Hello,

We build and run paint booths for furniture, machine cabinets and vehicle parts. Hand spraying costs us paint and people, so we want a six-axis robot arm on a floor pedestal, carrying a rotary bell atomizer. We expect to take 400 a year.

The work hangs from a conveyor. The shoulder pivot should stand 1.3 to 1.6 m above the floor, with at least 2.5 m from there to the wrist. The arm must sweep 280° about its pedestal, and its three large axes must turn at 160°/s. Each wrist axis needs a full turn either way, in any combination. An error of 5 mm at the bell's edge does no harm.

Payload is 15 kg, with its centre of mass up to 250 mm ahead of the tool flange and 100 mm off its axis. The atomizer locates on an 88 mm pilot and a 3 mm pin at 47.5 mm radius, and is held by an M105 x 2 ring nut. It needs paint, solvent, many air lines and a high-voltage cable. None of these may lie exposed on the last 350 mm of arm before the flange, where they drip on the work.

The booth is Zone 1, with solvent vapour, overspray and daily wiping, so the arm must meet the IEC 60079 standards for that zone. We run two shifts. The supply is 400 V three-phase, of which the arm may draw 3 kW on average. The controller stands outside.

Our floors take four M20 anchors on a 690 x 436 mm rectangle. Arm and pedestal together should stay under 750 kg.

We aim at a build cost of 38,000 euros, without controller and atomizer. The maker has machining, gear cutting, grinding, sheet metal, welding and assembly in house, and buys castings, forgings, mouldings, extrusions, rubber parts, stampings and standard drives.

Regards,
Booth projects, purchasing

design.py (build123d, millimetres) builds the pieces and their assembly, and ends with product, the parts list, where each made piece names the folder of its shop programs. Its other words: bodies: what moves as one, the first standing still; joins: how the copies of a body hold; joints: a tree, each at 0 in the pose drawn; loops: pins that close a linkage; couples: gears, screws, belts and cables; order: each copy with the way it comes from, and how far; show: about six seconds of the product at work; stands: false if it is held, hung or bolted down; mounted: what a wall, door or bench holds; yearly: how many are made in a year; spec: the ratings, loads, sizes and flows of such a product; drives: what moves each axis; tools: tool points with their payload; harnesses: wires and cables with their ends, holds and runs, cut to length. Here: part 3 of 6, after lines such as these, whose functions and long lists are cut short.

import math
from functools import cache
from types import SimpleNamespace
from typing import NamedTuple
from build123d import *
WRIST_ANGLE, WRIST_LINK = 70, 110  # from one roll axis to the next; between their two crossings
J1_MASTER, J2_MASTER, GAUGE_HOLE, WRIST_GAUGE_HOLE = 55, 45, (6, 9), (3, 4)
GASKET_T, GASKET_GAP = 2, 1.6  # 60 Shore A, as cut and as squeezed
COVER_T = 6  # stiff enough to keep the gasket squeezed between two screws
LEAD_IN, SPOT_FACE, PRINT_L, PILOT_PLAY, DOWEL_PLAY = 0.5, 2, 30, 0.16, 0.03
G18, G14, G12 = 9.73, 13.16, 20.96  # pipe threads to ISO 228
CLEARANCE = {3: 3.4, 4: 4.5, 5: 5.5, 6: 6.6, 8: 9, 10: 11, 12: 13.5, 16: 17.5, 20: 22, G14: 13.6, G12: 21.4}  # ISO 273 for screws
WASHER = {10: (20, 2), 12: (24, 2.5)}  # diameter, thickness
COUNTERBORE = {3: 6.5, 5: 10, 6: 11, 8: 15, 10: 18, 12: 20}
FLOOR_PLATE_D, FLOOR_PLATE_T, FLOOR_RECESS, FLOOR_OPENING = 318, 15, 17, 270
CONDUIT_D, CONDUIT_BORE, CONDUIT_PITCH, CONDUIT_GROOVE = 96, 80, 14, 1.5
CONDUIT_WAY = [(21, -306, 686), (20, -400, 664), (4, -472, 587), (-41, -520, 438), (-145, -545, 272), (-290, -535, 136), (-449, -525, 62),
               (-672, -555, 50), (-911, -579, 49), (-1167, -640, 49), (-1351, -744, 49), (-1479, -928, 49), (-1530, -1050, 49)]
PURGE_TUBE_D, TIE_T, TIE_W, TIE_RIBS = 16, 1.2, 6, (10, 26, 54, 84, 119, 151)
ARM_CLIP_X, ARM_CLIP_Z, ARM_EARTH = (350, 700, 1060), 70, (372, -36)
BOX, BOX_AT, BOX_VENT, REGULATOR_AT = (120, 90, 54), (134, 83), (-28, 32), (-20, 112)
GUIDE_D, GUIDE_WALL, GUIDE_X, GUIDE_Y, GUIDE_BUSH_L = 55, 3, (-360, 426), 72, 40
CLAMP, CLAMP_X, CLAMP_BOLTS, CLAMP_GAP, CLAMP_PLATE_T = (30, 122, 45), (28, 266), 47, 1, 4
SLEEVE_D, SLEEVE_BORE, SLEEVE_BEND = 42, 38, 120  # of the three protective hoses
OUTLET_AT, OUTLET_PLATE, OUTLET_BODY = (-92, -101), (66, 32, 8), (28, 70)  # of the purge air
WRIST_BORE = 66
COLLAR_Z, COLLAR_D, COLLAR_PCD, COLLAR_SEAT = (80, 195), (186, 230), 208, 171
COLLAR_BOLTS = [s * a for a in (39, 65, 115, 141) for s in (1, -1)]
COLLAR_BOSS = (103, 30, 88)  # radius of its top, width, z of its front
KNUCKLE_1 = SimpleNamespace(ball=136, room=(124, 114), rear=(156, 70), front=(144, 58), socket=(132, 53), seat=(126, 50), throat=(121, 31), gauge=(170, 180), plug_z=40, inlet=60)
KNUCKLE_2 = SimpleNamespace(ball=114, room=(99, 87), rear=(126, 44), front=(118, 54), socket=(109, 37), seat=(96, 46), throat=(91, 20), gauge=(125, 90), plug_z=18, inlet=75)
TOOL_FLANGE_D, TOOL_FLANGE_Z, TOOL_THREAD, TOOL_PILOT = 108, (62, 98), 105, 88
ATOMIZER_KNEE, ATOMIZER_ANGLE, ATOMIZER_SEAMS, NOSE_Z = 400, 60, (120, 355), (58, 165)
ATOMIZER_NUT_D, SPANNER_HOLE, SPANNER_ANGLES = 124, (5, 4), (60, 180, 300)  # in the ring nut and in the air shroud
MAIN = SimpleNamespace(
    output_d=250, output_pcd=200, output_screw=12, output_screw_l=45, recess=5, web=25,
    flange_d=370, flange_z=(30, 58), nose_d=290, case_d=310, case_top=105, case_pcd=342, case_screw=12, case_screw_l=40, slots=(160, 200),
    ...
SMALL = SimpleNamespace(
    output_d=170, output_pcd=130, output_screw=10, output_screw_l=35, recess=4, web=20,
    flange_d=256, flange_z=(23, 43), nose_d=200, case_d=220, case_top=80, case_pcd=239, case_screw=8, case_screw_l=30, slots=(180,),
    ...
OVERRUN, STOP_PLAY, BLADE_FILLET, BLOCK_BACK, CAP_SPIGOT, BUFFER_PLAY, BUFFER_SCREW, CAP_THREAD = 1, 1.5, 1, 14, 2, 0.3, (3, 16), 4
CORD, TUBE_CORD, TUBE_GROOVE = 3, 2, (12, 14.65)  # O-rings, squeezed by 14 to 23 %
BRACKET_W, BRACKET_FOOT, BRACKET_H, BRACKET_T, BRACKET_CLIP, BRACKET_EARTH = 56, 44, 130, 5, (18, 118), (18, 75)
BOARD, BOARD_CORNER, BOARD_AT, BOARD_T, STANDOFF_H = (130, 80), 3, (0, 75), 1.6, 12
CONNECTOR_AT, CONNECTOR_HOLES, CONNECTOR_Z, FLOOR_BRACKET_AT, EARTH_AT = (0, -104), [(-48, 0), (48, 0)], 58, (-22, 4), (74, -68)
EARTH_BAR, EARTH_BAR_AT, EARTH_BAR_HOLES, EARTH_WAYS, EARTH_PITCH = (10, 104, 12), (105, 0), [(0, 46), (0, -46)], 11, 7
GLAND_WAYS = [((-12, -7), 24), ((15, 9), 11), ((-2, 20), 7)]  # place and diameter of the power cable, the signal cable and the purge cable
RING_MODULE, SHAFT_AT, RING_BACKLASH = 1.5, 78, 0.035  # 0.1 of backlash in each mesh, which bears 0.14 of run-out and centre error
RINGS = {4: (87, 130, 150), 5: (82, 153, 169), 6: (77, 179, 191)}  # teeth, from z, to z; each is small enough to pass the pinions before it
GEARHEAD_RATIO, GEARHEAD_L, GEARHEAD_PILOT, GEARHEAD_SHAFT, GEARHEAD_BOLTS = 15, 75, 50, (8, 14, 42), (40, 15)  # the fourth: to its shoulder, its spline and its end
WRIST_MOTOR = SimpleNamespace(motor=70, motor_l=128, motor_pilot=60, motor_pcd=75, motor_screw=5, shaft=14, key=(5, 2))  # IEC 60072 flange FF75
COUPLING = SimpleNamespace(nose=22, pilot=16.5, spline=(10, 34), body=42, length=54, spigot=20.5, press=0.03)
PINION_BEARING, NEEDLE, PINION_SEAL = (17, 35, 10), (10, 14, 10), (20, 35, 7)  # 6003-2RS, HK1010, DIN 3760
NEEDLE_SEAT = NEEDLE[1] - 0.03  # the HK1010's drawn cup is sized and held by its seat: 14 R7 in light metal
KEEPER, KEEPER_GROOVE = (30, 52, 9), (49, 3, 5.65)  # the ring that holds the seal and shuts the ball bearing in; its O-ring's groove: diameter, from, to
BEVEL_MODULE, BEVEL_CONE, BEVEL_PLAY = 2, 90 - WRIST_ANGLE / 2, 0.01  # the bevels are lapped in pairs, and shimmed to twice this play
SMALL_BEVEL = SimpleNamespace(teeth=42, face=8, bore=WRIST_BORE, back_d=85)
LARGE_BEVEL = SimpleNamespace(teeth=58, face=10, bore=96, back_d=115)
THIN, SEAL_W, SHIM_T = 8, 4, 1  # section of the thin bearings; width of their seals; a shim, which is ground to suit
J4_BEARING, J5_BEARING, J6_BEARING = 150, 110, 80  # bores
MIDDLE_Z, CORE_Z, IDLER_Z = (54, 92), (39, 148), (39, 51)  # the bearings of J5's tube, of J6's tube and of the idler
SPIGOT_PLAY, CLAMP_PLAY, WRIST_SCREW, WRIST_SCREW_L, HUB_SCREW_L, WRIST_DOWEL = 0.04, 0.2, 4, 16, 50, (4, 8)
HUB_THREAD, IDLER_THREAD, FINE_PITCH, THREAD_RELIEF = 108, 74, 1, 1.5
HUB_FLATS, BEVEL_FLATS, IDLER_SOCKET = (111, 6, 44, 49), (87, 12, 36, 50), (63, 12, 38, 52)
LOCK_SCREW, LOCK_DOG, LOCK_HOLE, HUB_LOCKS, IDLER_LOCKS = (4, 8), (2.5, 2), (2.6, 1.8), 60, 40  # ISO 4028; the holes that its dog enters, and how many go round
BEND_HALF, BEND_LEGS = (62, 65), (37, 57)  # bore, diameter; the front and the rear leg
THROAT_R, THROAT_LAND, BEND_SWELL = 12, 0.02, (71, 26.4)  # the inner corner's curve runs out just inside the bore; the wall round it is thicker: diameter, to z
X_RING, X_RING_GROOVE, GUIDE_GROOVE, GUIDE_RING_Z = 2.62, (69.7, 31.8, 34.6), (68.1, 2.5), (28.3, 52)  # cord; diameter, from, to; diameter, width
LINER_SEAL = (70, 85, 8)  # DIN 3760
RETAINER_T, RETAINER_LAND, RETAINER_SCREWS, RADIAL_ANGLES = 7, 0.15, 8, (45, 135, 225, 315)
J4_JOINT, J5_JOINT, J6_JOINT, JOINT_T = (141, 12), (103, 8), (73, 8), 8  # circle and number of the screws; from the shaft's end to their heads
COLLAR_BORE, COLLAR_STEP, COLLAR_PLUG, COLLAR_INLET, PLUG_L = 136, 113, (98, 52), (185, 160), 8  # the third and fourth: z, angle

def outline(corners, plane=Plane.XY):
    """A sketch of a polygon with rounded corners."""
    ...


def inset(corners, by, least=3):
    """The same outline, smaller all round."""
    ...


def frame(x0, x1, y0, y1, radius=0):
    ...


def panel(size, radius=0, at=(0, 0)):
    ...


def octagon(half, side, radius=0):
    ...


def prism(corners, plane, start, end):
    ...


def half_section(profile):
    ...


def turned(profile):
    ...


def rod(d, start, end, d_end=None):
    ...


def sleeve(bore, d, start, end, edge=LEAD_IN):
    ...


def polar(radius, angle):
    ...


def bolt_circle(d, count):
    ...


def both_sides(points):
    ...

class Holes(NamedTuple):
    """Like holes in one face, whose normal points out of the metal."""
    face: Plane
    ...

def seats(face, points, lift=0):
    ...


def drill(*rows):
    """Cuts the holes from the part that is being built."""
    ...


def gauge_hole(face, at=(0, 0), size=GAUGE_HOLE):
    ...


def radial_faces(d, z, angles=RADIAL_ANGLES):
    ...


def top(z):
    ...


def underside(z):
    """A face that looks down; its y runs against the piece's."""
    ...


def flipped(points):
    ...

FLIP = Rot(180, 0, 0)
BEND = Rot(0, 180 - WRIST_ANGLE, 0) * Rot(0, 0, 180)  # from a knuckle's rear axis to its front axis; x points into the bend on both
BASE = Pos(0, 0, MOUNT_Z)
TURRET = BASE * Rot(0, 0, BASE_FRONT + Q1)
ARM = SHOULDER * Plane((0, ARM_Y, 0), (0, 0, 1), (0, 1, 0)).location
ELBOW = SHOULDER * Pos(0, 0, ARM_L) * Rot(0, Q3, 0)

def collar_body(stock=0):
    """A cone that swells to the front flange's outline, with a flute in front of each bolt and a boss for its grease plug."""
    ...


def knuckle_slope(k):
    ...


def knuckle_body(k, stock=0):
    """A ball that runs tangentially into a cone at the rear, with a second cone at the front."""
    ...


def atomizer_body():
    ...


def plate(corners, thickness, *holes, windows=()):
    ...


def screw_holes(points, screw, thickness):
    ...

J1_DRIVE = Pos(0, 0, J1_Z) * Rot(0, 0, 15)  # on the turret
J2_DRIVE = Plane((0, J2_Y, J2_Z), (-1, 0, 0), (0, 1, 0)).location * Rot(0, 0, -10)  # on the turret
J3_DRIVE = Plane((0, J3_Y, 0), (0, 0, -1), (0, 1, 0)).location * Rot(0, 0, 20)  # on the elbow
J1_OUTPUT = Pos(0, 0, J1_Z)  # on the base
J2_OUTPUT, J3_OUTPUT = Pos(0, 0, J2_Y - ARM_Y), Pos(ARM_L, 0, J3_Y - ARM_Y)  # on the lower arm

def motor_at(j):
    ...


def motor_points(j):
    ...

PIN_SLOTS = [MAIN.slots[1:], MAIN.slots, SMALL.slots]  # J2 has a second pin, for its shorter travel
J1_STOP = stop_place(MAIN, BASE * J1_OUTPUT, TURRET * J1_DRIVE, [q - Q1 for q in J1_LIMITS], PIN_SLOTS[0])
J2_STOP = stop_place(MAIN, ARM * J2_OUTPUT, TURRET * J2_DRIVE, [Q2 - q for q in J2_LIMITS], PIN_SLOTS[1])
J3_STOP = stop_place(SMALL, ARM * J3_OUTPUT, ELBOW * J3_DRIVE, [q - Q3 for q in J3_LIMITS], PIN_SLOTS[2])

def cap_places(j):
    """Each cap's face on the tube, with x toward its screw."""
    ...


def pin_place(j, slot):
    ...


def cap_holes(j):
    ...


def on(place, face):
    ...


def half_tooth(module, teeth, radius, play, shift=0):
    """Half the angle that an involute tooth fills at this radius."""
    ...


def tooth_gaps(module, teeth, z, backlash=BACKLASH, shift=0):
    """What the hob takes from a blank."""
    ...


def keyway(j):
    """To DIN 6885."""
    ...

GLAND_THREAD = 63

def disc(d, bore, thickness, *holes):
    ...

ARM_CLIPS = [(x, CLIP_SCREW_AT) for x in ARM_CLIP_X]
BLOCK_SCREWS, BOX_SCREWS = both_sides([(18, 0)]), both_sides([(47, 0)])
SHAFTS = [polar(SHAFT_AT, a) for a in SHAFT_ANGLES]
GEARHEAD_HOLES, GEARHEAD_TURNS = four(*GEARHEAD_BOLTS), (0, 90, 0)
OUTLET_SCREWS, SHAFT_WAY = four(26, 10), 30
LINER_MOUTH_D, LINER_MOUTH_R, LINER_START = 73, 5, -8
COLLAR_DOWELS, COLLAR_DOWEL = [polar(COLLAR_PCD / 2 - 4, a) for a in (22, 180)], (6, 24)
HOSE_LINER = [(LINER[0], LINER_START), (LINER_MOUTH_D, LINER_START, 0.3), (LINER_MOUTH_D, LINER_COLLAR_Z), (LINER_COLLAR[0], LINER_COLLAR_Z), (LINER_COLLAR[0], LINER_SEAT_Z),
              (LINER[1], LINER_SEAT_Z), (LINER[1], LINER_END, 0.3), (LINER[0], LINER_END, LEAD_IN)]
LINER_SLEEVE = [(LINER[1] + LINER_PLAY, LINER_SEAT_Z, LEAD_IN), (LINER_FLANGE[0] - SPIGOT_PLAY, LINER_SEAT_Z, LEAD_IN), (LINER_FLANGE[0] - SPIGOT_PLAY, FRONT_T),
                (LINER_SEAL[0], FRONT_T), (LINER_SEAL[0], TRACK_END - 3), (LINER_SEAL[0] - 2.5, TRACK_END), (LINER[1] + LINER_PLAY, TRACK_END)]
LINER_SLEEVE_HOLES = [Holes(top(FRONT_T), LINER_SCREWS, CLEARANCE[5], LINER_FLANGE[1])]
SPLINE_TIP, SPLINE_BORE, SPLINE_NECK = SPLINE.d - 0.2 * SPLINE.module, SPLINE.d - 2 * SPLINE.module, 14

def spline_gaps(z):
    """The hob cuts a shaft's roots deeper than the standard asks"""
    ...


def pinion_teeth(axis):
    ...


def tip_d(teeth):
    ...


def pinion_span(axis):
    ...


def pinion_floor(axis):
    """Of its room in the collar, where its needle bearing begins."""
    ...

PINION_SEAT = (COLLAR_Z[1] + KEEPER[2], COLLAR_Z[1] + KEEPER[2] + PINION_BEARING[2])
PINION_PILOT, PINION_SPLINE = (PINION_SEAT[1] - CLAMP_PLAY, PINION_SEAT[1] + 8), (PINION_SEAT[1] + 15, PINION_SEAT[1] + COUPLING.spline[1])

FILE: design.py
def pinion_shaft_blank(axis):
    """Needle journal, pinion, seal track, bearing seat, pilot, the hob's run-out and the spline."""
    (z0, z1), floor, tip = pinion_span(axis), pinion_floor(axis), tip_d(pinion_teeth(axis))
    journal, neck, seat, pilot = NEEDLE[0] - 0.01, PINION_SEAL[0], PINION_BEARING[0], COUPLING.pilot + COUPLING.press
    return [(0, floor - NEEDLE[2]), (journal, floor - NEEDLE[2], LEAD_IN), (journal, floor + 1), (neck, floor + 1), (neck, z0), (tip, z0, LEAD_IN),
            (tip, z1, LEAD_IN), (neck, z1), (neck, PINION_SEAT[0], LEAD_IN), (seat, PINION_SEAT[0]), (seat, PINION_PILOT[0]), (pilot, PINION_PILOT[0]),
            (pilot, PINION_PILOT[1] - 1), (pilot - 0.4, PINION_PILOT[1]), (SPLINE_NECK, PINION_PILOT[1]), (SPLINE_NECK, PINION_SPLINE[0]),
            (SPLINE_TIP, PINION_SPLINE[0]), (SPLINE_TIP, PINION_SPLINE[1], 1), (0, PINION_SPLINE[1])]


def wrist_gear(profile, teeth, start, end, *holes):
    with BuildPart() as gear:
        revolve(half_section(profile), Axis.Z)
        drill(*holes)
        extrude(tooth_gaps(RING_MODULE, teeth, start, RING_BACKLASH), end - start, dir=(0, 0, 1), mode=Mode.SUBTRACT)
    return gear.part


def pinion_shaft(axis):
    with BuildPart() as shaft:
        add(wrist_gear(pinion_shaft_blank(axis), pinion_teeth(axis), *pinion_span(axis)))
        extrude(spline_gaps(PINION_SPLINE[0]), PINION_SPLINE[1] - PINION_SPLINE[0], dir=(0, 0, 1), mode=Mode.SUBTRACT)
    return shaft.part


BEARING_KEEPER = [(PINION_SEAL[1], 0, LEAD_IN), (KEEPER[1] - SPIGOT_PLAY, 0, 0.3), (KEEPER[1] - SPIGOT_PLAY, KEEPER_GROOVE[1]), KEEPER_GROOVE[:2], KEEPER_GROOVE[::2],
                  (KEEPER[1] - SPIGOT_PLAY, KEEPER_GROOVE[2]), (KEEPER[1] - SPIGOT_PLAY, KEEPER[2], LEAD_IN), (KEEPER[0], KEEPER[2], 0.3), (KEEPER[0], PINION_SEAL[2]), PINION_SEAL[1:]]


def make_bearing_keeper():
    """With its lip seal and O-ring it shuts the collar's grease off from the forearm"""
    return turned(BEARING_KEEPER)


def make_j4_pinion_shaft():
    return pinion_shaft(4)


def make_j5_pinion_shaft():
    return pinion_shaft(5)


def make_j6_pinion_shaft():
    return pinion_shaft(6)


GEARHEAD_THREADS = [Holes(top(GEARHEAD_L), motor_points(WRIST_MOTOR), 5, 14, "tapped through")]


def gearhead_case():
    """z runs from the mounting face back to the motor."""
    with BuildPart() as case:
        extrude(outline(panel((90, 62), 10)), 10)
        add([rod(GEARHEAD_PILOT - 0.03, -5, 0), rod(60, 10, GEARHEAD_L), prism(octagon(WRIST_MOTOR.motor / 2, 32), Plane.XY, GEARHEAD_L - 14, GEARHEAD_L)])
        add([rod(20.1, -5, 5), rod(46, 5, GEARHEAD_L - 14), rod(26.1, 30, GEARHEAD_L), rod(WRIST_MOTOR.motor_pilot, GEARHEAD_L - 4, GEARHEAD_L)], mode=Mode.SUBTRACT)
        drill(screw_holes(GEARHEAD_HOLES, 5, 10), *GEARHEAD_THREADS)
    return case.part


def gearhead_output():
    shoulder, start, end = GEARHEAD_SHAFT
    with BuildPart() as shaft:
        revolve(half_section([(0, -end), (SPLINE_TIP, -end, 1), (SPLINE_TIP, -shoulder), (20, -shoulder), (20, 5.05), (45, 5.05), (45, 34), (0, 34)]), Axis.Z)
        extrude(spline_gaps(-end), end - start, dir=(0, 0, 1), mode=Mode.SUBTRACT)
    return shaft.part


def gearhead_input():
    bore, neck, mouth = WRIST_MOTOR.shaft, GEARHEAD_L - 14.05, GEARHEAD_L - 6
    with BuildPart() as sun:
        revolve(half_section([(0, 34.1), (40, 34.1), (40, neck), (26, neck), (26, mouth), (bore, mouth, LEAD_IN), (bore, 45), (0, 45)]), Axis.Z)
        add(prism(keyway(WRIST_MOTOR), Plane.XY, 47, mouth), mode=Mode.SUBTRACT)
    return sun.part


# ================================================================ Wrist

def retainer_points(bearing):
    return bolt_circle(bearing + 2 * THIN + 10, RETAINER_SCREWS)


def collar_skin(z):
    return COLLAR_D[0] + (COLLAR_D[1] - COLLAR_D[0]) * (z - COLLAR_Z[0]) / (COLLAR_SEAT - COLLAR_Z[0])


def wrist_gauge(d, z, angle, place=Location()):
    return gauge_hole(on(place, radial_faces(d + 1, z, [angle])[0]), size=WRIST_GAUGE_HOLE)


def grease_port(d, bore, z, angle):
    """Collar and knuckles are greased one by one: each has an inlet by its gears, and about a third of the way round from it an outlet for the old grease"""
    return Holes(radial_faces(d + 3, z, [angle])[0], [(0, 0)], G18, (d - bore) / 2 + 2.5, "tapped through")


COLLAR_HOLES = [
    Holes(top(COLLAR_Z[1]), [polar(COLLAR_PCD / 2, a) for a in COLLAR_BOLTS], CLEARANCE[8], COLLAR_Z[1] - COLLAR_SEAT + 2),
    Holes(underside(COLLAR_SEAT - 3), [polar(COLLAR_PCD / 2, a) for a in COLLAR_BOLTS], COUNTERBORE[8], 3, "flat"),
    Holes(top(COLLAR_Z[1]), flipped(COLLAR_DOWELS), COLLAR_DOWEL[0] + DOWEL_PLAY, COLLAR_DOWEL[1] / 2 + 1, "reamed blind"),
    Holes(underside(COLLAR_Z[0]), retainer_points(J4_BEARING), 3, 6.5, "tapped")]
COLLAR_BORES = [(J4_BEARING + 2 * THIN, COLLAR_Z[0], COLLAR_Z[0] + THIN), (J4_BEARING + 11, COLLAR_Z[0] + THIN, COLLAR_STEP),
                (COLLAR_BORE, COLLAR_STEP, COLLAR_Z[1])]  # diameter, from z, to z
COLLAR_PORTS = [grease_port(2 * COLLAR_BOSS[0], COLLAR_BORES[1][0], *COLLAR_PLUG), grease_port(COLLAR_D[1], COLLAR_BORE, *COLLAR_INLET)._replace(depth=PLUG_L + 5, kind="tapped")]
COLLAR_JIG_HOLES = [*COLLAR_PORTS, Holes(COLLAR_PORTS[1].face, [(0, 0)], 6, (COLLAR_D[1] - COLLAR_BORE) / 2 + 2.5), wrist_gauge(collar_skin(COLLAR_Z[0] + 5), COLLAR_Z[0] + 5, 0)]


def pinion_room(axis):
    return tip_d(pinion_teeth(axis)) + 2.5


def make_wrist_collar():
    with BuildPart() as collar:
        add(collar_body())
        add([rod(*bore) for bore in COLLAR_BORES], mode=Mode.SUBTRACT)
        for axis, at in zip(RINGS, flipped(SHAFTS)):
            floor = pinion_floor(axis)
            add([Pos(at) * rod(pinion_room(axis), floor, COLLAR_Z[1]), Pos(at) * rod(NEEDLE_SEAT, floor - NEEDLE[2] - 1, floor)], mode=Mode.SUBTRACT)
        drill(*COLLAR_HOLES, *COLLAR_JIG_HOLES)
    return collar.part


def joint_dowels(joint):
    return [(0, side * joint[0] / 2) for side in (1, -1)]


def dowel_holes(face, joint, play=0):
    """Blind on both sides of the joint, so that no dowel can walk out."""
    return Holes(face, joint_dowels(joint), WRIST_DOWEL[0] + play, WRIST_DOWEL[1] / 2 + CLAMP_PLAY, "reamed blind", point=0.3)


def end_holes(z, joint, engaged=WRIST_SCREW_L - JOINT_T, play=0):
    """In the end that a flange is screwed to."""
    return [Holes(top(z), bolt_circle(*joint), WRIST_SCREW, engaged + 1.5, "tapped"), dowel_holes(top(z), joint, play)]


def flange_holes(z, joint, t=JOINT_T):
    """In that flange. Its floor stays clear of the shaft's end, so that its nose clamps the bearings' inner rings."""
    return [Holes(top(z), bolt_circle(*joint), CLEARANCE[WRIST_SCREW], t), dowel_holes(underside(z - t + CLAMP_PLAY), joint, DOWEL_PLAY)]


def set_screw_holes(d, bore, z, angles):
    return [Holes(face, [(0, 0)], WRIST_SCREW, (d - bore) / 2 + 0.5, "tapped through") for face in radial_faces(d, z, angles)]


def knuckle_skin(k, z):
    return k.rear[0] - 2 * (k.rear[1] - z) * math.tan(knuckle_slope(k))


def knuckle_holes(k):
    return [Holes(on(BEND, top(k.front[1])), retainer_points(k.seat[0] - 2 * THIN), 3, 6.5, "tapped")]


def knuckle_ports(k):
    return [grease_port(knuckle_skin(k, k.plug_z), k.room[0], k.plug_z, angle) for angle in (180, k.inlet)]


def knuckle_jig_holes(k):
    return [*knuckle_ports(k), wrist_gauge(k.gauge[0], k.rear[1] - 5, k.gauge[1]), wrist_gauge(k.front[0], k.front[1] - 5, 90, BEND)]


def ball_ended(d, end, d_end=None):
    """A rod from a ball round the origin."""
    r = d / 2
    with BuildPart() as body:
        with BuildSketch(Plane.YZ):
            with BuildLine():
                ThreePointArc((0, -r), polar(r, -45), (r, 0))
                Polyline((r, 0), ((d_end or d) / 2, end), (0, end), (0, -r))
            make_face()
        revolve(axis=Axis.Z)
    return body.part


def knuckle_room(k, prints=2):
    """A round-ended bore from the rear, which a narrower one meets from the front."""
    return ball_ended(k.room[0], k.rear[1] + prints) + BEND * rod(k.room[1], 0, k.front[1] + prints)


def knuckle(k, *holes, bores=()):
    with BuildPart() as body:
        add(knuckle_body(k))
        add(knuckle_room(k), mode=Mode.SUBTRACT)
        add([rod(*bore, k.rear[1]) for bore in (k.socket, *bores)], mode=Mode.SUBTRACT)
        add([BEND * rod(*k.throat, k.seat[1]), BEND * rod(*k.seat, k.front[1]), BEND * rod(k.front[0] + 2, k.front[1], k.front[1] + 20)], mode=Mode.SUBTRACT)
        drill(*knuckle_holes(k), *knuckle_jig_holes(k), *holes)
    return body.part


HUB_END, HUB_HEADS = MIDDLE_Z[1] + THIN, MIDDLE_Z[1] + THIN + 7
FIRST_KNUCKLE_HOLES = end_holes(KNUCKLE_1.rear[1], J4_JOINT, KNUCKLE_1.rear[1] + HUB_SCREW_L - HUB_HEADS, DOWEL_PLAY)
KNUCKLE_LOCK_Z = KNUCKLE_2.rear[1] - 4
SECOND_KNUCKLE_HOLES = set_screw_holes(KNUCKLE_2.rear[0], KNUCKLE_2.socket[0], KNUCKLE_LOCK_Z, RADIAL_ANGLES)
KNUCKLE_THREAD = [(HUB_THREAD, KNUCKLE_2.socket[1] - 7), (HUB_THREAD - 1.1 * FINE_PITCH, KNUCKLE_2.socket[1] - 7 - THREAD_RELIEF)]  # and its run-out: diameter, to z


def make_first_knuckle():
    return knuckle(KNUCKLE_1, *FIRST_KNUCKLE_HOLES)


def make_second_knuckle():
    """It is the nut of the J5 bearing. On the bench, with the hub held by its flats in a split plate, it is screwed on with 500 N m, three times
    the axis's peak, and on until the dogs of its four set screws enter the hub."""
    return knuckle(KNUCKLE_2, *SECOND_KNUCKLE_HOLES, bores=KNUCKLE_THREAD)


RETAINERS = {4: (J4_BEARING, COLLAR_D[0], 9), 5: (J5_BEARING, KNUCKLE_1.front[0], RETAINER_T), 6: (J6_BEARING, KNUCKLE_2.front[0], RETAINER_T)}


def retainer_profile(axis):
    """Its land clamps a bearing's outer ring before its rim comes down; it holds the seal."""
    bearing, d, t = RETAINERS[axis]
    seat = bearing + 2 * THIN
    return [(bearing + 11, 0), (seat - 2, 0), (seat - 0.4, RETAINER_LAND), (d, RETAINER_LAND, 0.3), (d, t, 0.3), (seat, t, 0.3), (seat, t - SEAL_W), (bearing + 11, t - SEAL_W)]


def retainer_holes(axis):
    bearing, _, t = RETAINERS[axis]
    return [Holes(top(t), retainer_points(bearing), CLEARANCE[3], t, counterbore=(6, t - 3))]


def retainer(axis):
    with BuildPart() as ring:
        revolve(half_section(retainer_profile(axis)), Axis.Z)
        drill(*retainer_holes(axis))
    return ring.part


def make_j4_retainer():
    return retainer(4)


def make_j5_retainer():
    return retainer(5)


def make_j6_retainer():
    return retainer(6)


def cone_point(b, share, height, across=0):
    """A point of a bevel ring whose apex is the origin: a share of the way out along the pitch cone; height and across as at its outer end."""
    angle = math.radians(BEVEL_CONE)
    length = BEVEL_MODULE * b.teeth / 2 / math.sin(angle)
    return Vector(length * math.sin(angle) + height * math.cos(angle), across, length * math.cos(angle) - height * math.sin(angle)) * share


def bevel_toe(b):
    return 1 - b.face / cone_point(b, 1, 0).length


GUIDE_GROOVES = [(GUIDE_GROOVE[0], z, z + GUIDE_GROOVE[1]) for z in GUIDE_RING_Z]  # diameter, from, to
IDLER_GROOVE = (GUIDE_GROOVE[0], WRIST_LINK - GUIDE_GROOVES[1][2], WRIST_LINK - GUIDE_GROOVES[1][1])


def bore_groove(d, start, end):
    return [(WRIST_BORE, end), (d, end), (d, start), (WRIST_BORE, start)]


def bevel_head(b, shoulder):
    """The half section from the bore over the teeth to the shoulder; a small bevel's bore holds the X-ring and the guide ring that run on a bend of the liner."""
    heel, toe, under = cone_point(b, 1, BEVEL_MODULE), cone_point(b, bevel_toe(b), BEVEL_MODULE), cone_point(b, bevel_toe(b), -1.5 * BEVEL_MODULE)
    grooves = [*bore_groove(*X_RING_GROOVE), *bore_groove(*GUIDE_GROOVES[0])] * (b is SMALL_BEVEL)
    return [*grooves, (b.bore, round(under.Z, 1)), (round(2 * toe.X, 1), round(toe.Z, 2)), (round(2 * heel.X, 1), round(heel.Z, 2)), (b.back_d, round(heel.Z, 1) + 2), (b.back_d, shoulder)]


def flats(across, count, *_):
    """The outline of spanner flats; one looks along +x."""
    return [(*point, 0) for point in bolt_circle(across / math.cos(math.pi / count), count)]


def beside_flats(size):
    """What the mill takes from a rim to leave them."""
    across, _, start, end = size
    return rod(1.3 * across, start, end) - prism(flats(*size), Plane.XY, start, end)


def bevel_flank(b, height):
    """A point on the flank of the gap that lies on +x, at the outer end, as on the spur gear of the back cone."""
    teeth = b.teeth / math.cos(math.radians(BEVEL_CONE))
    radius = BEVEL_MODULE * teeth / 2 + height
    return cone_point(b, 1, height, radius * (math.pi / teeth - half_tooth(BEVEL_MODULE, teeth, radius, BEVEL_PLAY)))


def bevel_gear(b, profile, *holes, cut=None):
    def gap_end(share):
        left = [bevel_flank(b, h * BEVEL_MODULE) * share for h in (-1.3, 0, 1.2)]
        right = [Vector(p.X, -p.Y, p.Z) for p in left]
        return Face(Wire([Edge.make_three_point_arc(*left), Edge.make_line(left[2], right[2]), Edge.make_three_point_arc(*right[::-1]), Edge.make_line(right[0], left[0])]))

    with BuildPart() as gear:
        revolve(half_section(profile), Axis.Z)
        if cut:
            add(cut, mode=Mode.SUBTRACT)
        drill(*holes)
        gap = loft([gap_end(bevel_toe(b) - 0.04), gap_end(1.08)], ruled=True, mode=Mode.PRIVATE)
        with PolarLocations(0, b.teeth):
            add(gap, mode=Mode.SUBTRACT)
    return gear.part


def drilled_ring(profile, *holes):
    with BuildPart() as ring:
        revolve(half_section(profile), Axis.Z)
        drill(*holes)
    return ring.part


def nose(shaft, d, start, shaft_end):
    """The half section of a flange from its floor round the nose that bears on an inner ring."""
    return [(shaft + SPIGOT_PLAY, shaft_end + CLAMP_PLAY), (shaft + SPIGOT_PLAY, start, 0.3), (d, start, 0.3)]


def threaded_end(pilot, d, start, end):
    """The half section from the end of a pilot over a relief and a fine thread."""
    root = d - 1.6 * FINE_PITCH
    return [(pilot, start), (root, start), (root, start + THREAD_RELIEF), (d, start + THREAD_RELIEF), (d, end, 0.7)]


# The three nested tubes, the hub and idler of J5 and the spindle of J6
MIDDLE_SEAT, CORE_SEAT, J4_NECK, J5_RECESS, J6_RECESS = J5_BEARING + 2 * THIN, J6_BEARING + 2 * THIN, 126, J5_JOINT[0] + 8, J6_JOINT[0] + 8
J4_RING, J5_RING, J6_RING = [span for _, *span in RINGS.values()]
J4_TIP, J5_TIP, J6_TIP = [tip_d(teeth) for teeth, *_ in RINGS.values()]
J5_END, J6_END, SPINDLE_END = CORE_Z[1] + THIN, J5_RING[1] + 1, TOOL_FLANGE_Z[0] + 8
J4_HUB = [(MIDDLE_SEAT, MIDDLE_Z[0], LEAD_IN), (KNUCKLE_1.socket[0] - SPIGOT_PLAY, MIDDLE_Z[0], 1), (KNUCKLE_1.socket[0] - SPIGOT_PLAY, KNUCKLE_1.rear[1]),
          (J4_BEARING + 6, KNUCKLE_1.rear[1], LEAD_IN), (J4_BEARING + 6, COLLAR_Z[0], LEAD_IN), (J4_BEARING, COLLAR_Z[0]), (J4_BEARING, HUB_END, LEAD_IN), (MIDDLE_SEAT, HUB_END, LEAD_IN),
          (MIDDLE_SEAT, MIDDLE_Z[1]), (J5_BEARING + 11, MIDDLE_Z[1]), (J5_BEARING + 11, MIDDLE_Z[0] + THIN), (MIDDLE_SEAT, MIDDLE_Z[0] + THIN)]
J4_TUBE = [*nose(J4_BEARING, J4_BEARING + 6, COLLAR_Z[0] + THIN, HUB_END), (J4_BEARING + 6, HUB_HEADS, LEAD_IN), (J4_NECK, HUB_HEADS), (J4_NECK, J4_RING[0]), (J4_TIP, J4_RING[0]),
           (J4_TIP, J4_RING[1], LEAD_IN), (J5_BEARING + 7, J4_RING[1], LEAD_IN), (J5_BEARING + 7, HUB_END + CLAMP_PLAY)]
J5_TUBE = [*bevel_head(LARGE_BEVEL, MIDDLE_Z[0] - SHIM_T), (J5_BEARING, MIDDLE_Z[0] - SHIM_T), (J5_BEARING, J5_END, LEAD_IN), (CORE_SEAT, J5_END, LEAD_IN), (CORE_SEAT, CORE_Z[1]),
           (J6_BEARING + 11, CORE_Z[1]), (J6_BEARING + 11, CORE_Z[0] + THIN), (CORE_SEAT, CORE_Z[0] + THIN)]
J5_RING_GEAR = [*nose(J5_BEARING, J5_BEARING + 5, J4_RING[0], J5_END), (J5_BEARING + 5, J5_RING[0]), (J5_TIP, J5_RING[0], LEAD_IN), (J5_TIP, J5_RING[1], LEAD_IN),
                (J5_RECESS, J5_RING[1], LEAD_IN), (J5_RECESS, J5_END + JOINT_T), (J6_BEARING + 12, J5_END + JOINT_T), (J6_BEARING + 12, J5_END + CLAMP_PLAY)]
J6_TUBE = [*bevel_head(SMALL_BEVEL, CORE_Z[0] - SHIM_T), (J6_BEARING, CORE_Z[0] - SHIM_T), (J6_BEARING, J6_END, LEAD_IN), (WRIST_BORE, J6_END, LEAD_IN),
           *bore_groove(*GUIDE_GROOVES[1])]
J6_RING_GEAR = [*nose(J6_BEARING, J6_BEARING + 5, J5_END, J6_END), (J6_BEARING + 5, J6_END), (CORE_SEAT, J6_END, LEAD_IN), (CORE_SEAT, J6_RING[0]), (J6_TIP, J6_RING[0], LEAD_IN),
                (J6_TIP, J6_RING[1], LEAD_IN), (LINER_SEAL[1], J6_RING[1], LEAD_IN), (LINER_SEAL[1], J6_RING[1] - LINER_SEAL[2]), (J6_RECESS, J6_RING[1] - LINER_SEAL[2]),
                (J6_RECESS, J6_END + JOINT_T), (WRIST_BORE, J6_END + JOINT_T), (WRIST_BORE, J6_END + CLAMP_PLAY)]
SLEEVE_Z = (KNUCKLE_1.front[1], WRIST_LINK - KNUCKLE_2.rear[1])
HUB_THREAD_Z, IDLER_THREAD_Z = (WRIST_LINK - KNUCKLE_2.socket[1] - CLAMP_PLAY, WRIST_LINK - KNUCKLE_THREAD[0][1] - 0.5), (66, 72.5)
J5_HUB = [*bevel_head(LARGE_BEVEL, KNUCKLE_1.seat[1] - SHIM_T), (J5_BEARING, KNUCKLE_1.seat[1] - SHIM_T), (J5_BEARING, SLEEVE_Z[1] - 1), (KNUCKLE_2.socket[0] - SPIGOT_PLAY, SLEEVE_Z[1] - 0.5),
          *threaded_end(KNUCKLE_2.socket[0] - SPIGOT_PLAY, HUB_THREAD, *HUB_THREAD_Z), (CORE_SEAT, HUB_THREAD_Z[1], LEAD_IN), (CORE_SEAT, IDLER_Z[1]), (J6_BEARING + 11, IDLER_Z[1]),
          (J6_BEARING + 11, IDLER_Z[0] + THIN), (CORE_SEAT, IDLER_Z[0] + THIN)]
IDLER_PILOT, IDLER_BACK = IDLER_THREAD + 2, WRIST_LINK - IDLER_Z[1] - THIN - SHIM_T
IDLER = [*bevel_head(SMALL_BEVEL, IDLER_Z[0] - SHIM_T), (J6_BEARING, IDLER_Z[0] - SHIM_T), (J6_BEARING, WRIST_LINK - IDLER_BACK - 0.4, 0.3), (IDLER_PILOT, WRIST_LINK - IDLER_BACK - 0.4),
         *threaded_end(IDLER_PILOT, IDLER_THREAD, *IDLER_THREAD_Z), (WRIST_BORE, IDLER_THREAD_Z[1], LEAD_IN), *bore_groove(*IDLER_GROOVE),
         (WRIST_BORE, IDLER_SOCKET[3]), (IDLER_SOCKET[0] - 0.2, IDLER_SOCKET[3], LEAD_IN), (IDLER_SOCKET[0] - 0.2, IDLER_SOCKET[2], LEAD_IN), (WRIST_BORE, IDLER_SOCKET[2])]
BEVEL_THREAD_Z = (WRIST_LINK - IDLER_THREAD_Z[1], WRIST_LINK - IDLER_THREAD_Z[0] - 0.5)


def small_bevel_profile(thread=IDLER_THREAD):
    (start, end), floor, skirt = BEVEL_THREAD_Z, BEVEL_THREAD_Z[0] - THREAD_RELIEF, BEVEL_FLATS[0] + 2
    head = bevel_head(SMALL_BEVEL, BEVEL_FLATS[2])[:-2]
    return [*head, (head[-1][0], BEVEL_FLATS[2]), (skirt, BEVEL_FLATS[2]), (skirt, IDLER_BACK), (IDLER_PILOT + SPIGOT_PLAY, IDLER_BACK, 0.3),
            (IDLER_PILOT + SPIGOT_PLAY, end), (thread, end), (thread, start), (IDLER_THREAD + 0.4, start), (IDLER_THREAD + 0.4, floor), (WRIST_BORE, floor)]


J6_SPINDLE = [*bevel_head(SMALL_BEVEL, KNUCKLE_2.seat[1] - SHIM_T), (J6_BEARING, KNUCKLE_2.seat[1] - SHIM_T), (J6_BEARING, SPINDLE_END, LEAD_IN), (WRIST_BORE, SPINDLE_END, LEAD_IN)]
LONG_SPACER, SHORT_SPACER = [sleeve(J6_BEARING + 0.1, J6_BEARING + 5, start + THIN, end, 0.3) for start, end in (CORE_Z, IDLER_Z)]
MIDDLE_SPACER = sleeve(J5_BEARING + 0.1, J5_BEARING + 5, 0, MIDDLE_Z[1] - MIDDLE_Z[0] - THIN, 0.3)
SEAL_SLEEVE = sleeve(J5_BEARING + SPIGOT_PLAY, J5_BEARING + 6, *SLEEVE_Z, 0.3)
J4_HUB_HOLES = [Holes(top(HUB_END), bolt_circle(*J4_JOINT), CLEARANCE[WRIST_SCREW], HUB_END - KNUCKLE_1.rear[1]), *[dowel_holes(face, J4_JOINT) for face in (top(HUB_END), underside(KNUCKLE_1.rear[1]))]]
RING_HOLES = {4: flange_holes(HUB_HEADS, J4_JOINT, HUB_HEADS - HUB_END), 5: flange_holes(J5_END + JOINT_T, J5_JOINT), 6: flange_holes(J6_END + JOINT_T, J6_JOINT)}
J5_TUBE_HOLES, J6_TUBE_HOLES, SPINDLE_HOLES = end_holes(J5_END, J5_JOINT), end_holes(J6_END, J6_JOINT), end_holes(SPINDLE_END, J6_JOINT)
BEVEL_LOCK_Z = IDLER_BACK - 3.5


def lock_holes(d, z, count, first=0):
    """A ring of blind holes round a pilot, for the dogs of its nut's set screws."""
    return [Holes(face, [(0, 0)], *LOCK_HOLE, "blind", point=0.3) for face in radial_faces(d, z, [first + k * 360 / count for k in range(count)])]


# Each flat of the small bevel is tapped; every 3 degrees four of these threads stand over holes of the idler, and take the screws
SMALL_BEVEL_HOLES = set_screw_holes(BEVEL_FLATS[0], IDLER_PILOT, BEVEL_LOCK_Z, range(0, 360, 360 // BEVEL_FLATS[1]))
IDLER_HOLES = lock_holes(IDLER_PILOT, WRIST_LINK - BEVEL_LOCK_Z, IDLER_LOCKS)
HUB_KEY_HOLES = [Holes(face, [(0, 0)], CLEARANCE[WRIST_SCREW], THIN) for face in radial_faces(J5_BEARING, WRIST_LINK - BEVEL_LOCK_Z, range(33, 360, 90))]  # let those screws in
J5_HUB_HOLES = [*HUB_KEY_HOLES, *lock_holes(KNUCKLE_2.socket[0] - SPIGOT_PLAY, WRIST_LINK - KNUCKLE_LOCK_Z, HUB_LOCKS, RADIAL_ANGLES[0])]


def make_j4_hub():
    return drilled_ring(J4_HUB, *J4_HUB_HOLES)


def make_j4_gear_tube():
    """Its twelve screws draw it, the J4 bearing, the hub and the first knuckle together."""
    return wrist_gear(J4_TUBE, *RINGS[4], *RING_HOLES[4])


def make_j5_gear_tube():
    return bevel_gear(LARGE_BEVEL, J5_TUBE, *J5_TUBE_HOLES)


def make_j5_ring_gear():
    return wrist_gear(J5_RING_GEAR, *RINGS[5], *RING_HOLES[5])


def make_j6_gear_tube():
    return bevel_gear(SMALL_BEVEL, J6_TUBE, *J6_TUBE_HOLES)


def make_j6_ring_gear():
    return wrist_gear(J6_RING_GEAR, *RINGS[6], *RING_HOLES[6])


def make_j5_hub():
    return bevel_gear(LARGE_BEVEL, J5_HUB, *J5_HUB_HOLES, cut=beside_flats(HUB_FLATS))


def make_idler():
    return bevel_gear(SMALL_BEVEL, IDLER, *IDLER_HOLES, cut=prism(flats(*IDLER_SOCKET), Plane.XY, *IDLER_SOCKET[2:]))


def make_small_bevel():
    """It is the nut of the idler's bearings. With the idler's socket on a bench mandrel, a tube spanner screws it on by its flats with 270 N m,
    three times J6's peak; the dogs of four set screws then lock it."""
    return bevel_gear(SMALL_BEVEL, small_bevel_profile(), *SMALL_BEVEL_HOLES, cut=beside_flats(BEVEL_FLATS))


def make_j6_spindle():
    return bevel_gear(SMALL_BEVEL, J6_SPINDLE, *SPINDLE_HOLES)


def make_long_spacer():
    return turned(LONG_SPACER)


def make_short_spacer():
    return turned(SHORT_SPACER)


def make_middle_spacer():
    return turned(MIDDLE_SPACER)


def make_seal_sleeve():
    return turned(SEAL_SLEEVE)


def shim(bearing, t=SHIM_T):
    """Between a bevel's shoulder and its bearing; its thickness sets the mesh."""
    return disc(bearing + 5, bearing + 0.2, t)


def make_large_shim():
    return shim(J5_BEARING)


def make_small_shim():
    return shim(J6_BEARING)


def make_hose_liner():
    """Stands still inside the gear tubes, and keeps the hoses off them; they enter over its bell mouth."""
    with BuildPart() as liner:
        revolve(half_section(HOSE_LINER), Axis.Z)
        fillet(liner.faces().sort_by(Axis.Z)[0].inner_wires()[0].edges(), LINER_MOUTH_R)
    return liner.part


def make_liner_sleeve():
    """Clamps the hose liner by its collar, and is the hard, ground track of the rear seal"""
    return drilled_ring(LINER_SLEEVE, *LINER_SLEEVE_HOLES)


MITRE = Plane(Rot(0, -WRIST_ANGLE / 2, 0))
SWEEP_R = BEND_HALF[0] / 2 + THROAT_R
SWEEP_Z = SWEEP_R * math.tan(math.radians(WRIST_ANGLE / 2))  # where the throat's curve leaves the straight bore
SWEEP_ANGLE = WRIST_ANGLE / 2 + 5

def bend_profile(leg, start):
    (bore, d), (swell, track) = BEND_HALF, BEND_SWELL
    return [(bore, start), (swell, start), (swell, track - (swell - d) / 2), (d, track), (d, leg - 1.5), (d - 1, leg), (bore, leg, LEAD_IN)]


def bend_throat():
    """What the ball mill takes off the inner side of the bend: the bore, swung round the corner."""
    with BuildPart() as throat:
        with BuildSketch(top(SWEEP_Z)), Locations((-THROAT_R / 2, 0)):
            SlotCenterToCenter(THROAT_R, BEND_HALF[0] - 2 * THROAT_LAND)
        revolve(axis=Axis((SWEEP_R, 0, SWEEP_Z), (0, -1, 0)), revolution_arc=SWEEP_ANGLE)
        split(bisect_by=Plane.YZ)
    return throat.part


def bend_half(leg):
    """A short and a long one are laser-welded at their mitres to a bend, whose throat is one smooth curve and whose legs are hard-chromed. It stands
    in two bevels that mesh, and shuts their grease off from the hoses. Three guide rings, two on the long leg, locate it and bear the hoses' load"""
    with BuildPart() as half:
        revolve(half_section(bend_profile(leg, -BEND_HALF[1] / 2)), Axis.Z)
        add(bend_throat(), mode=Mode.SUBTRACT)
        split(bisect_by=MITRE)
    return half.part


def make_bend_half():
    return bend_half(BEND_LEGS[0])


def make_long_bend_half():
    return bend_half(BEND_LEGS[1])


TOOL_SHOULDER = TOOL_FLANGE_Z[1] - 16
TOOL_FLANGE = [*nose(J6_BEARING, J6_BEARING + 6, KNUCKLE_2.front[1], SPINDLE_END), (J6_BEARING + 6, TOOL_FLANGE_Z[0]), (TOOL_FLANGE_D, TOOL_FLANGE_Z[0], LEAD_IN), (TOOL_FLANGE_D, TOOL_SHOULDER),
               (TOOL_THREAD - 3, TOOL_SHOULDER), (TOOL_THREAD - 3, TOOL_SHOULDER + 5), (TOOL_THREAD, TOOL_SHOULDER + 5), (TOOL_THREAD, TOOL_FLANGE_Z[1], 1.5),
               (TOOL_PILOT, TOOL_FLANGE_Z[1], LEAD_IN), (TOOL_PILOT, SPINDLE_END + JOINT_T), (WRIST_BORE, SPINDLE_END + JOINT_T), (WRIST_BORE, SPINDLE_END + CLAMP_PLAY)]
TOOL_DOWEL = (47.5, 0)
TOOL_FLANGE_HOLES = [*flange_holes(SPINDLE_END + JOINT_T, J6_JOINT), Holes(top(TOOL_FLANGE_Z[1]), [TOOL_DOWEL], 3, 6, "blind"), wrist_gauge(TOOL_FLANGE_D, TOOL_FLANGE_Z[0] + 5, 90)]


def make_tool_flange():
    """The atomizer is centred by the pilot, clocked by the dowel hole, and drawn on by its M105 x 2 ring nut."""
    return drilled_ring(TOOL_FLANGE, *TOOL_FLANGE_HOLES)


# ================================================================ Bought parts

CAP_HEAD = {3: (5.5, 2.5), 4: (7, 3), 5: (8.5, 4), 6: (10, 5), 8: (13, 6), 10: (16, 8), 12: (18, 10), 16: (24, 14)}  # head, key
BUTTON_HEAD = {5: (9.5, 2.75, 3), 6: (10.5, 3.3, 4), 8: (14, 4.4, 5)}  # head, height, key


def hexagon(across, start, end):
    with BuildPart() as body:
        with BuildSketch(top(start)):
            RegularPolygon(across / 2, 6, major_radius=False)
        extrude(amount=end - start)
    return body.part


def socket_screw(d, length, head, key, z):
    with BuildPart() as screw:
        revolve(half_section([(0, -length), (d, -length, d / 10), *head, (0, z)]), Axis.Z)
        add(hexagon(key, z - 0.4 * d, z), mode=Mode.SUBTRACT)
    return screw.part


@cache
def cap_screw(d, length):
    wide, key = CAP_HEAD[d]
    return socket_screw(d, length, [(d, 0), (wide, 0), (wide, d, d / 10)], key, d)


@cache
def washer_screw(d, length):
    """Cap screw with a captive washer; the origin lies under the washer."""
    (wide, key), (across, t) = CAP_HEAD[d], WASHER[d]
    return socket_screw(d, length - t, [(d, 0), (across, 0), (across, t), (wide, t), (wide, t + d, d / 10)], key, t + d)


@cache
def button_screw(d, length):
    wide, high, key = BUTTON_HEAD[d]
    return socket_screw(d, length, [(d, 0), (wide, 0), (wide, 0.2 * high), (0.82 * wide, 0.68 * high), (0.52 * wide, high)], key, high)


@cache
def sunk_screw(d, length):
    return socket_screw(d, length, [(d, -0.62 * d), (2.24 * d, 0)], CAP_HEAD[d - 1][1], 0)


def set_screw(d, length, key):
    return socket_screw(d, length, [(d, 0)], key, 0)


def nut(d, across, height):
    with BuildPart() as part:
        add(hexagon(across, 0, height))
        revolve(half_section([(d, 0), (1.17 * across, 0, height / 8), (1.17 * across, height, height / 8), (d, height)]), Axis.Z, mode=Mode.INTERSECT)
    return part.part


def pin(d, length):
    return turned([(0, 0), (d, 0, d / 10), (d, length, d / 10), (0, length)])


def dog_screw():
    (d, length), (dog, dog_l) = LOCK_SCREW, LOCK_DOG
    with BuildPart() as screw:
        add([set_screw(d, length - dog_l, d / 2), rod(dog, -length, dog_l - length)])
    return screw.part


def standoff(d, across, height, stud):
    with BuildPart() as part:
        add([hexagon(across, 0, height), rod(d, -stud, 0)])
        add(rod(d, height - 2.5 * d, height), mode=Mode.SUBTRACT)
    return part.part


def port_fitting(thread, reach, across, body, bore=0):
    """Screws into a port: a hexagon, and the body's half section above it."""
    with BuildPart() as part:
        add([rod(thread, -reach, 0), hexagon(across, 0, 6), turned([(0, 6), *body, (0, body[-1][1])])])
        if bore:
            add(rod(bore, -reach, body[-1][1]), mode=Mode.SUBTRACT)
    return part.part


def box_vent():
    """Lets the microphone's and the pilot valves' air out under the shelf."""
    return port_fitting(G18, 6, 13, [(11, 6), (11, 12), (18, 12, 1), (18, 32, 2)])


SWITCH_SOCKETS = [Pos(x, 0, 44) for x in (10, -10)]


def purge_switch():
    with BuildPart() as switch:
        add([port_fitting(G14, BULKHEAD_THREAD, 22, [(38, 6), (38, 36, 2)]), *[mouth * rod(8, -9, 0) for mouth in SWITCH_SOCKETS]])
    return switch.part


def purge_outlet():
    """The spark arrestor lies in its plate, the valve and the flow switch in its body."""
    (d, length), t = OUTLET_BODY, OUTLET_PLATE[2]
    with BuildPart() as outlet:
        add([plate(panel(OUTLET_PLATE, 4), t, screw_holes(OUTLET_SCREWS, 4, t)), rod(d - 0.1, 8 - length, 0), rod(8, -length, 0)])
        add(rod(d - 6, t - 2, t), mode=Mode.SUBTRACT)
    return outlet.part


@cache
def bearing_ring(bore, d, width, outer):
    """One ring of a rolling bearing; the rolling elements are drawn on the inner one."""
    middle, deep = (bore + d) / 2, (d - bore) / 8
    if outer:
        return turned([(middle + deep, 0), (d, 0, 0.3), (d, width, 0.3), (middle + deep, width), (middle + deep, 0.75 * width), (middle + 2.5 * deep, width / 2), (middle + deep, width / 4)])
    return turned([(bore, 0, 0.3), (middle - deep, 0), (middle - deep, width / 4), (middle + deep - 0.06, width / 4), (middle + 2.5 * deep - 0.06, width / 2),
                   (middle + deep - 0.06, 0.75 * width), (middle - deep, 0.75 * width), (middle - deep, width), (bore, width, 0.3)])


def thin_ring(bore, outer):
    return bearing_ring(bore, bore + 2 * THIN, THIN, outer)


def needle_bearing():
    return turned(sleeve(NEEDLE[0] + 0.03, NEEDLE[1], 0, NEEDLE[2], 0.3))


def o_rings(j):
    """Bore and cord of the rings round a reducer's case, under its output and round its cable tube."""
    return {"case": (j.case_d - 5, CORD), "output": (j.output_d - 20, CORD), "tube": (j.tube[1] - 3, TUBE_CORD)}


def o_ring(bore, cord):
    with BuildPart() as ring:
        Torus((bore + cord) / 2, cord / 2)
    return ring.part


def x_ring():
    """It is drawn in the middle of its gland, so it stands into both faces."""
    lobe = X_RING / 5
    with BuildPart() as ring:
        with BuildSketch(Plane.XZ):
            with Locations(((BEND_HALF[1] + X_RING_GROOVE[0]) / 4, 0)):
                Rectangle(X_RING - 1.5 * lobe, X_RING - 1.5 * lobe)
                with GridLocations(X_RING - 2 * lobe, X_RING - 2 * lobe, 2, 2):
                    Circle(lobe)
        revolve(axis=Axis.Z)
    return ring.part


def guide_ring():
    bore, (d, wide) = BEND_HALF[1] + 0.1, GUIDE_GROOVE
    with BuildPart() as ring:
        add(disc(d, bore, wide - 0.1))
        with Locations(Location((bore / 2, 0, wide / 2), (20, 0, 0))):
            Box(d - bore + 2, wide, 3 * wide, mode=Mode.SUBTRACT)
    return ring.part


def eye_bolt():
    with BuildPart() as bolt:
        revolve(half_section([(0, -27), (16, -27, 1.2), (16, 0), (35, 0), (35, 5.4), (8, 12), (0, 12)]), Axis.Z)
        with Locations(Location((0, 0, 32), (0, 90, 0))):
            Torus(24.5, 7)
    return bolt.part


def power_connector():
    """Its hood comes from +y, the controller's from -y."""
    with BuildPart() as housing:
        add([plate(panel((112, 30), 4), 5, screw_holes(CONNECTOR_HOLES, 6, 5)), prism(frame(-39, 39, 5, CONNECTOR_Z + 24, 3), Plane.XZ, -15, 15)])
    return housing.part


def earth_way(k):
    """The mouth of the earth bar's clamp of this number."""
    return Plane((-EARTH_BAR[0] / 2, (k - (EARTH_WAYS + 1) / 2) * EARTH_PITCH, EARTH_BAR[2] / 2), (0, 1, 0), (-1, 0, 0)).location


def earth_bar():
    mouths = [earth_way(k + 1) for k in range(EARTH_WAYS)]
    with BuildPart() as bar:
        add(plate(panel(EARTH_BAR), EARTH_BAR[2], screw_holes(EARTH_BAR_HOLES, 5, EARTH_BAR[2])))
        add([Pos(0, mouth.position.Y, EARTH_BAR[2]) * rod(6, 0, 3) for mouth in mouths])
        add([mouth * rod(4.3, -EARTH_BAR[0], 0) for mouth in mouths], mode=Mode.SUBTRACT)
    return bar.part


def sensor_box():
    with BuildPart() as box:
        extrude(outline(panel(BOX, 6)), BOX[2] - 10, dir=(0, 0, 1))
        add([prism(inset(panel(BOX, 6), 1), Plane.XY, 0, BOX[2]), prism(panel(BOX, 6), Plane.XY, BOX[2] - 9, BOX[2])])
        add([Pos(0, 8, 22) * Rot(0, turn, 0) * gland for turn in (90, -90) for gland in (hexagon(19, 0, BOX[0] / 2 + 6), rod(16, 0, BOX[0] / 2 + 20))])
        add(BOX_INLET * rod(10, -20, 0))
        drill(*BOX_THREADS)
    return box.part


BOX_INLET = Pos(-BOX[0] / 2 - 12, -30, 34) * Rot(0, -90, 0)
BOX_THREADS = [Holes(underside(0), BOX_SCREWS, 6, 12, "tapped"), Holes(underside(0), flipped([BOX_VENT]), G18, 8, "tapped")]
REGULATOR_THREAD = [Holes(underside(0), [(0, 0)], 6, 12, "tapped")]


def regulator():
    with BuildPart() as part:
        revolve(half_section([(0, 0), (20, 0), (20, 22, 1), (16, 22), (16, 44), (12, 44), (12, 60, 2), (0, 60)]), Axis.Z)
        add([Pos(0, 0, z) * Rot(90, 0, 0) * rod(10, 0, 20) for z in (18, 52)])
        drill(*REGULATOR_THREAD)
    return part.part


def clamp_half():
    """Two of these squeeze the guide tube, which lies along z."""
    thick, wide, high = CLAMP
    with BuildPart() as half:
        with BuildSketch():
            add(outline(frame(-wide / 2, wide / 2, CLAMP_GAP, high, 2)))
            Circle(GUIDE_D / 2, mode=Mode.SUBTRACT)
        extrude(amount=thick)
        drill(Holes(Plane((0, high, thick / 2), (1, 0, 0), (0, 1, 0)), both_sides([(CLAMP_BOLTS, 0)]), CLEARANCE[6], high))
    return half.part


def clamp_plate():
    return plate(panel(CLAMP[1::-1], 3), CLAMP_PLATE_T, screw_holes(both_sides([(CLAMP_BOLTS, 0)]), 6, CLAMP_PLATE_T))


def protective_hose(corners):
    """The process hoses lie loose in its smooth bore, and turn and slide there."""
    with BuildPart() as hose:
        with BuildLine() as path:
            FilletPolyline(*corners, radius=SLEEVE_BEND)
        with BuildSketch(Plane(corners[0], z_dir=(1, 0, 0))):
            Circle(SLEEVE_D / 2)
            Circle(SLEEVE_BORE / 2, mode=Mode.SUBTRACT)
        sweep(path=path.wire())
    return hose.part


def conduit_gland():
    """Its split insert grips the three cables and keeps the purge air in."""
    with BuildPart() as gland:
        revolve(half_section([(0, -14), (GLAND_THREAD, -14), (GLAND_THREAD, 0), (100, 0), (100, 14, 2), (CONDUIT_BORE, 14), (CONDUIT_BORE, 44, 1), (60, 44), (60, 14), (0, 14)]), Axis.Z)
        drill(*[Holes(top(14), [at], d, 28) for at, d in GLAND_WAYS])
    return gland.part


def hose_clamp():
    """Band and worm housing."""
    with BuildPart() as clamp:
        add([disc(CONDUIT_D + 1.6, CONDUIT_D, 12), Pos(0, CONDUIT_D / 2 + 5.2, 6) * Rot(0, 90, 0) * turned([(0, -11), (10, -11, 1), (10, 11), (7, 11), (7, 18), (0, 18)])])
    return clamp.part


CONDUIT_PATH = Edge.make_spline([Vector(p) for p in CONDUIT_WAY], [Vector(0, -1, 0), Vector(-0.3, -0.95, 0)], scale=False)
CONDUIT_RIBS = round(CONDUIT_PATH.length / CONDUIT_PITCH)
PURGE_TUBE_AT = (CONDUIT_D + PURGE_TUBE_D) / 2 + 1.5


def conduit_frame(share):
    """z along the conduit, x toward the purge tube."""
    along = CONDUIT_PATH % share
    return Plane(CONDUIT_PATH @ share, Vector(0, 1, -0.4).cross(along), along).location


def double_tie():
    with BuildPart() as tie:
        with BuildSketch():
            for wall, mode in ((TIE_T, Mode.ADD), (0, Mode.SUBTRACT)):
                for x, d in ((0, CONDUIT_D), (PURGE_TUBE_AT, PURGE_TUBE_D - 0.1)):
                    with Locations((x, 0)):
                        Circle(d / 2 + wall, mode=mode)
        extrude(amount=TIE_W / 2, both=True)
    return tie.part


def conduit():
    """Corrugated hose with a plain cuff."""
    path, count = CONDUIT_PATH, 2 * CONDUIT_RIBS
    across, rings = Vector(1, 0, 0), []
    for k in range(count + 1):
        way = path % (k / count)
        across = (across - way * across.dot(way)).normalized()
        rings.append(Plane(path @ (k / count), across, way))
    rings.insert(0, rings[0].offset(-28))
    skin = Solid.make_loft([Wire.make_circle(CONDUIT_D / 2 - CONDUIT_GROOVE * (k > 0 and k % 2 == 0), ring) for k, ring in enumerate(rings)], True)
    bore = Solid.make_loft([Wire.make_circle(CONDUIT_BORE / 2, ring) for ring in (rings[0], *rings[1:-3:6], rings[-1])], True)
    ends = [Face(Wire.make_circle(CONDUIT_D / 2, ring), [Wire.make_circle(CONDUIT_BORE / 2, ring)]) for ring in (rings[0], rings[-1])]
    return Solid(Shell([face for body in (skin, bore) for face in body.faces() if face.geom_type != GeomType.PLANE] + ends))


def atomizer():
    """Body with the spigot and dowel that meet the tool flange."""
    with BuildPart() as body:
        add([atomizer_body(), rod(TOOL_PILOT - 0.1, TOOL_FLANGE_Z[1] - 6, TOOL_FLANGE_Z[1]), Pos(*TOOL_DOWEL) * rod(2.9, TOOL_FLANGE_Z[1] - 4, TOOL_FLANGE_Z[1])])
    return body.part


def spanner_holes(d, z):
    return [Holes(face, [(0, 0)], *SPANNER_HOLE, "flat") for face in radial_faces(d, z, SPANNER_ANGLES)]


def atomizer_nut():
    start, end = TOOL_SHOULDER + 3, TOOL_FLANGE_Z[1]
    return drilled_ring(sleeve(TOOL_THREAD, ATOMIZER_NUT_D, start, end), *spanner_holes(ATOMIZER_NUT_D, (start + end) / 2))


def air_shroud():
    z0, z1 = NOSE_Z
    return drilled_ring([(0, z0), (112, z0), (98, z0 + 45), (84, z1, 3), (70, z1), (30, z1 - 26), (20.06, z1 - 26), (20.06, z1 - 60), (40.1, z1 - 60), (40.1, z1 - 70), (0, z1 - 70)],
                        *spanner_holes(102, z0 + 36))


def bell_cup():
    z = NOSE_Z[1]
    return turned([(0, z - 69.95), (40, z - 69.95), (40, z - 60.05), (20, z - 60.05), (20, z - 22), (65, z + 8), (62, z + 8), (24, z - 12), (0, z - 12)])


# ================================================================ Places

PRESSED = (GASKET_GAP - GASKET_T) / 2  # a gasket is drawn as cut, so it stands into both faces
ON_COVER = GASKET_GAP + COVER_T
MAIN_DRIVES, ELBOW_DRIVE = [TURRET * J1_DRIVE, TURRET * J2_DRIVE], ELBOW * J3_DRIVE
MAIN_OUTPUTS, ELBOW_OUTPUT = [BASE * J1_OUTPUT, ARM * J2_OUTPUT], ARM * J3_OUTPUT
DRIVES = list(zip((MAIN, MAIN, SMALL), [*MAIN_DRIVES, ELBOW_DRIVE], [*MAIN_OUTPUTS, ELBOW_OUTPUT], (J1_STOP, J2_STOP, J3_STOP)))
STOPS = [output * stop for _, _, output, stop in DRIVES]
STOP_PINS = [drive * pin_place(j, slot) for (j, drive, *_), slots in zip(DRIVES, PIN_SLOTS) for slot in slots]
BUFFER_CAPS = [block * cap for block, (j, *_) in zip(STOPS, DRIVES) for cap in cap_places(j)]
BUFFER_SCREWS = [block * cap * seat for block, (j, *_) in zip(STOPS, DRIVES) for cap in cap_places(j)
                 for row in cap_holes(j) for seat in seats(row.face, row.at, BUFFER_SCREW[1] - CAP_THREAD)]
LIDS = [drive * Pos(0, 0, j.case_top + j.lid_t) for j, drive, _, _ in DRIVES]
MOTORS = [lid * Pos(motor_at(j), 0) * Rot(0, 0, turn) for lid, (j, *_), turn in zip(LIDS, DRIVES, (0, 180, 180))]
ROTORS = [lid * Pos(motor_at(j), 0) * Rot(0, 0, 180 / j.pinion_teeth) for lid, (j, *_) in zip(LIDS, DRIVES)]
PINIONS = [rotor * Pos(0, 0, j.input_top - j.case_top - j.lid_t) for rotor, (j, *_) in zip(ROTORS, DRIVES)]
FLOOR = BASE * Pos(0, 0, FLOOR_RECESS - GASKET_GAP)
BOARD_PLACE = FLOOR * Pos(*BOARD_AT, STANDOFF_H)
BRACKETS = [FLOOR * Pos(*FLOOR_BRACKET_AT), *[lid * Pos(j.bracket_x, 0) for lid, (j, *_) in zip(LIDS, DRIVES)]]
BRACKET_CLIPS = [bracket * Plane.YZ.location * Pos(*BRACKET_CLIP) for bracket in BRACKETS]
TRUNK_CLIPS = BRACKET_CLIPS[:2]
LIMB_CLIPS = [BRACKET_CLIPS[2], *[ARM * Pos(x, y, ARM_CLIP_Z) * Rot(0, 0, 90) * FLIP for x, y in ARM_CLIPS], BRACKET_CLIPS[3]]
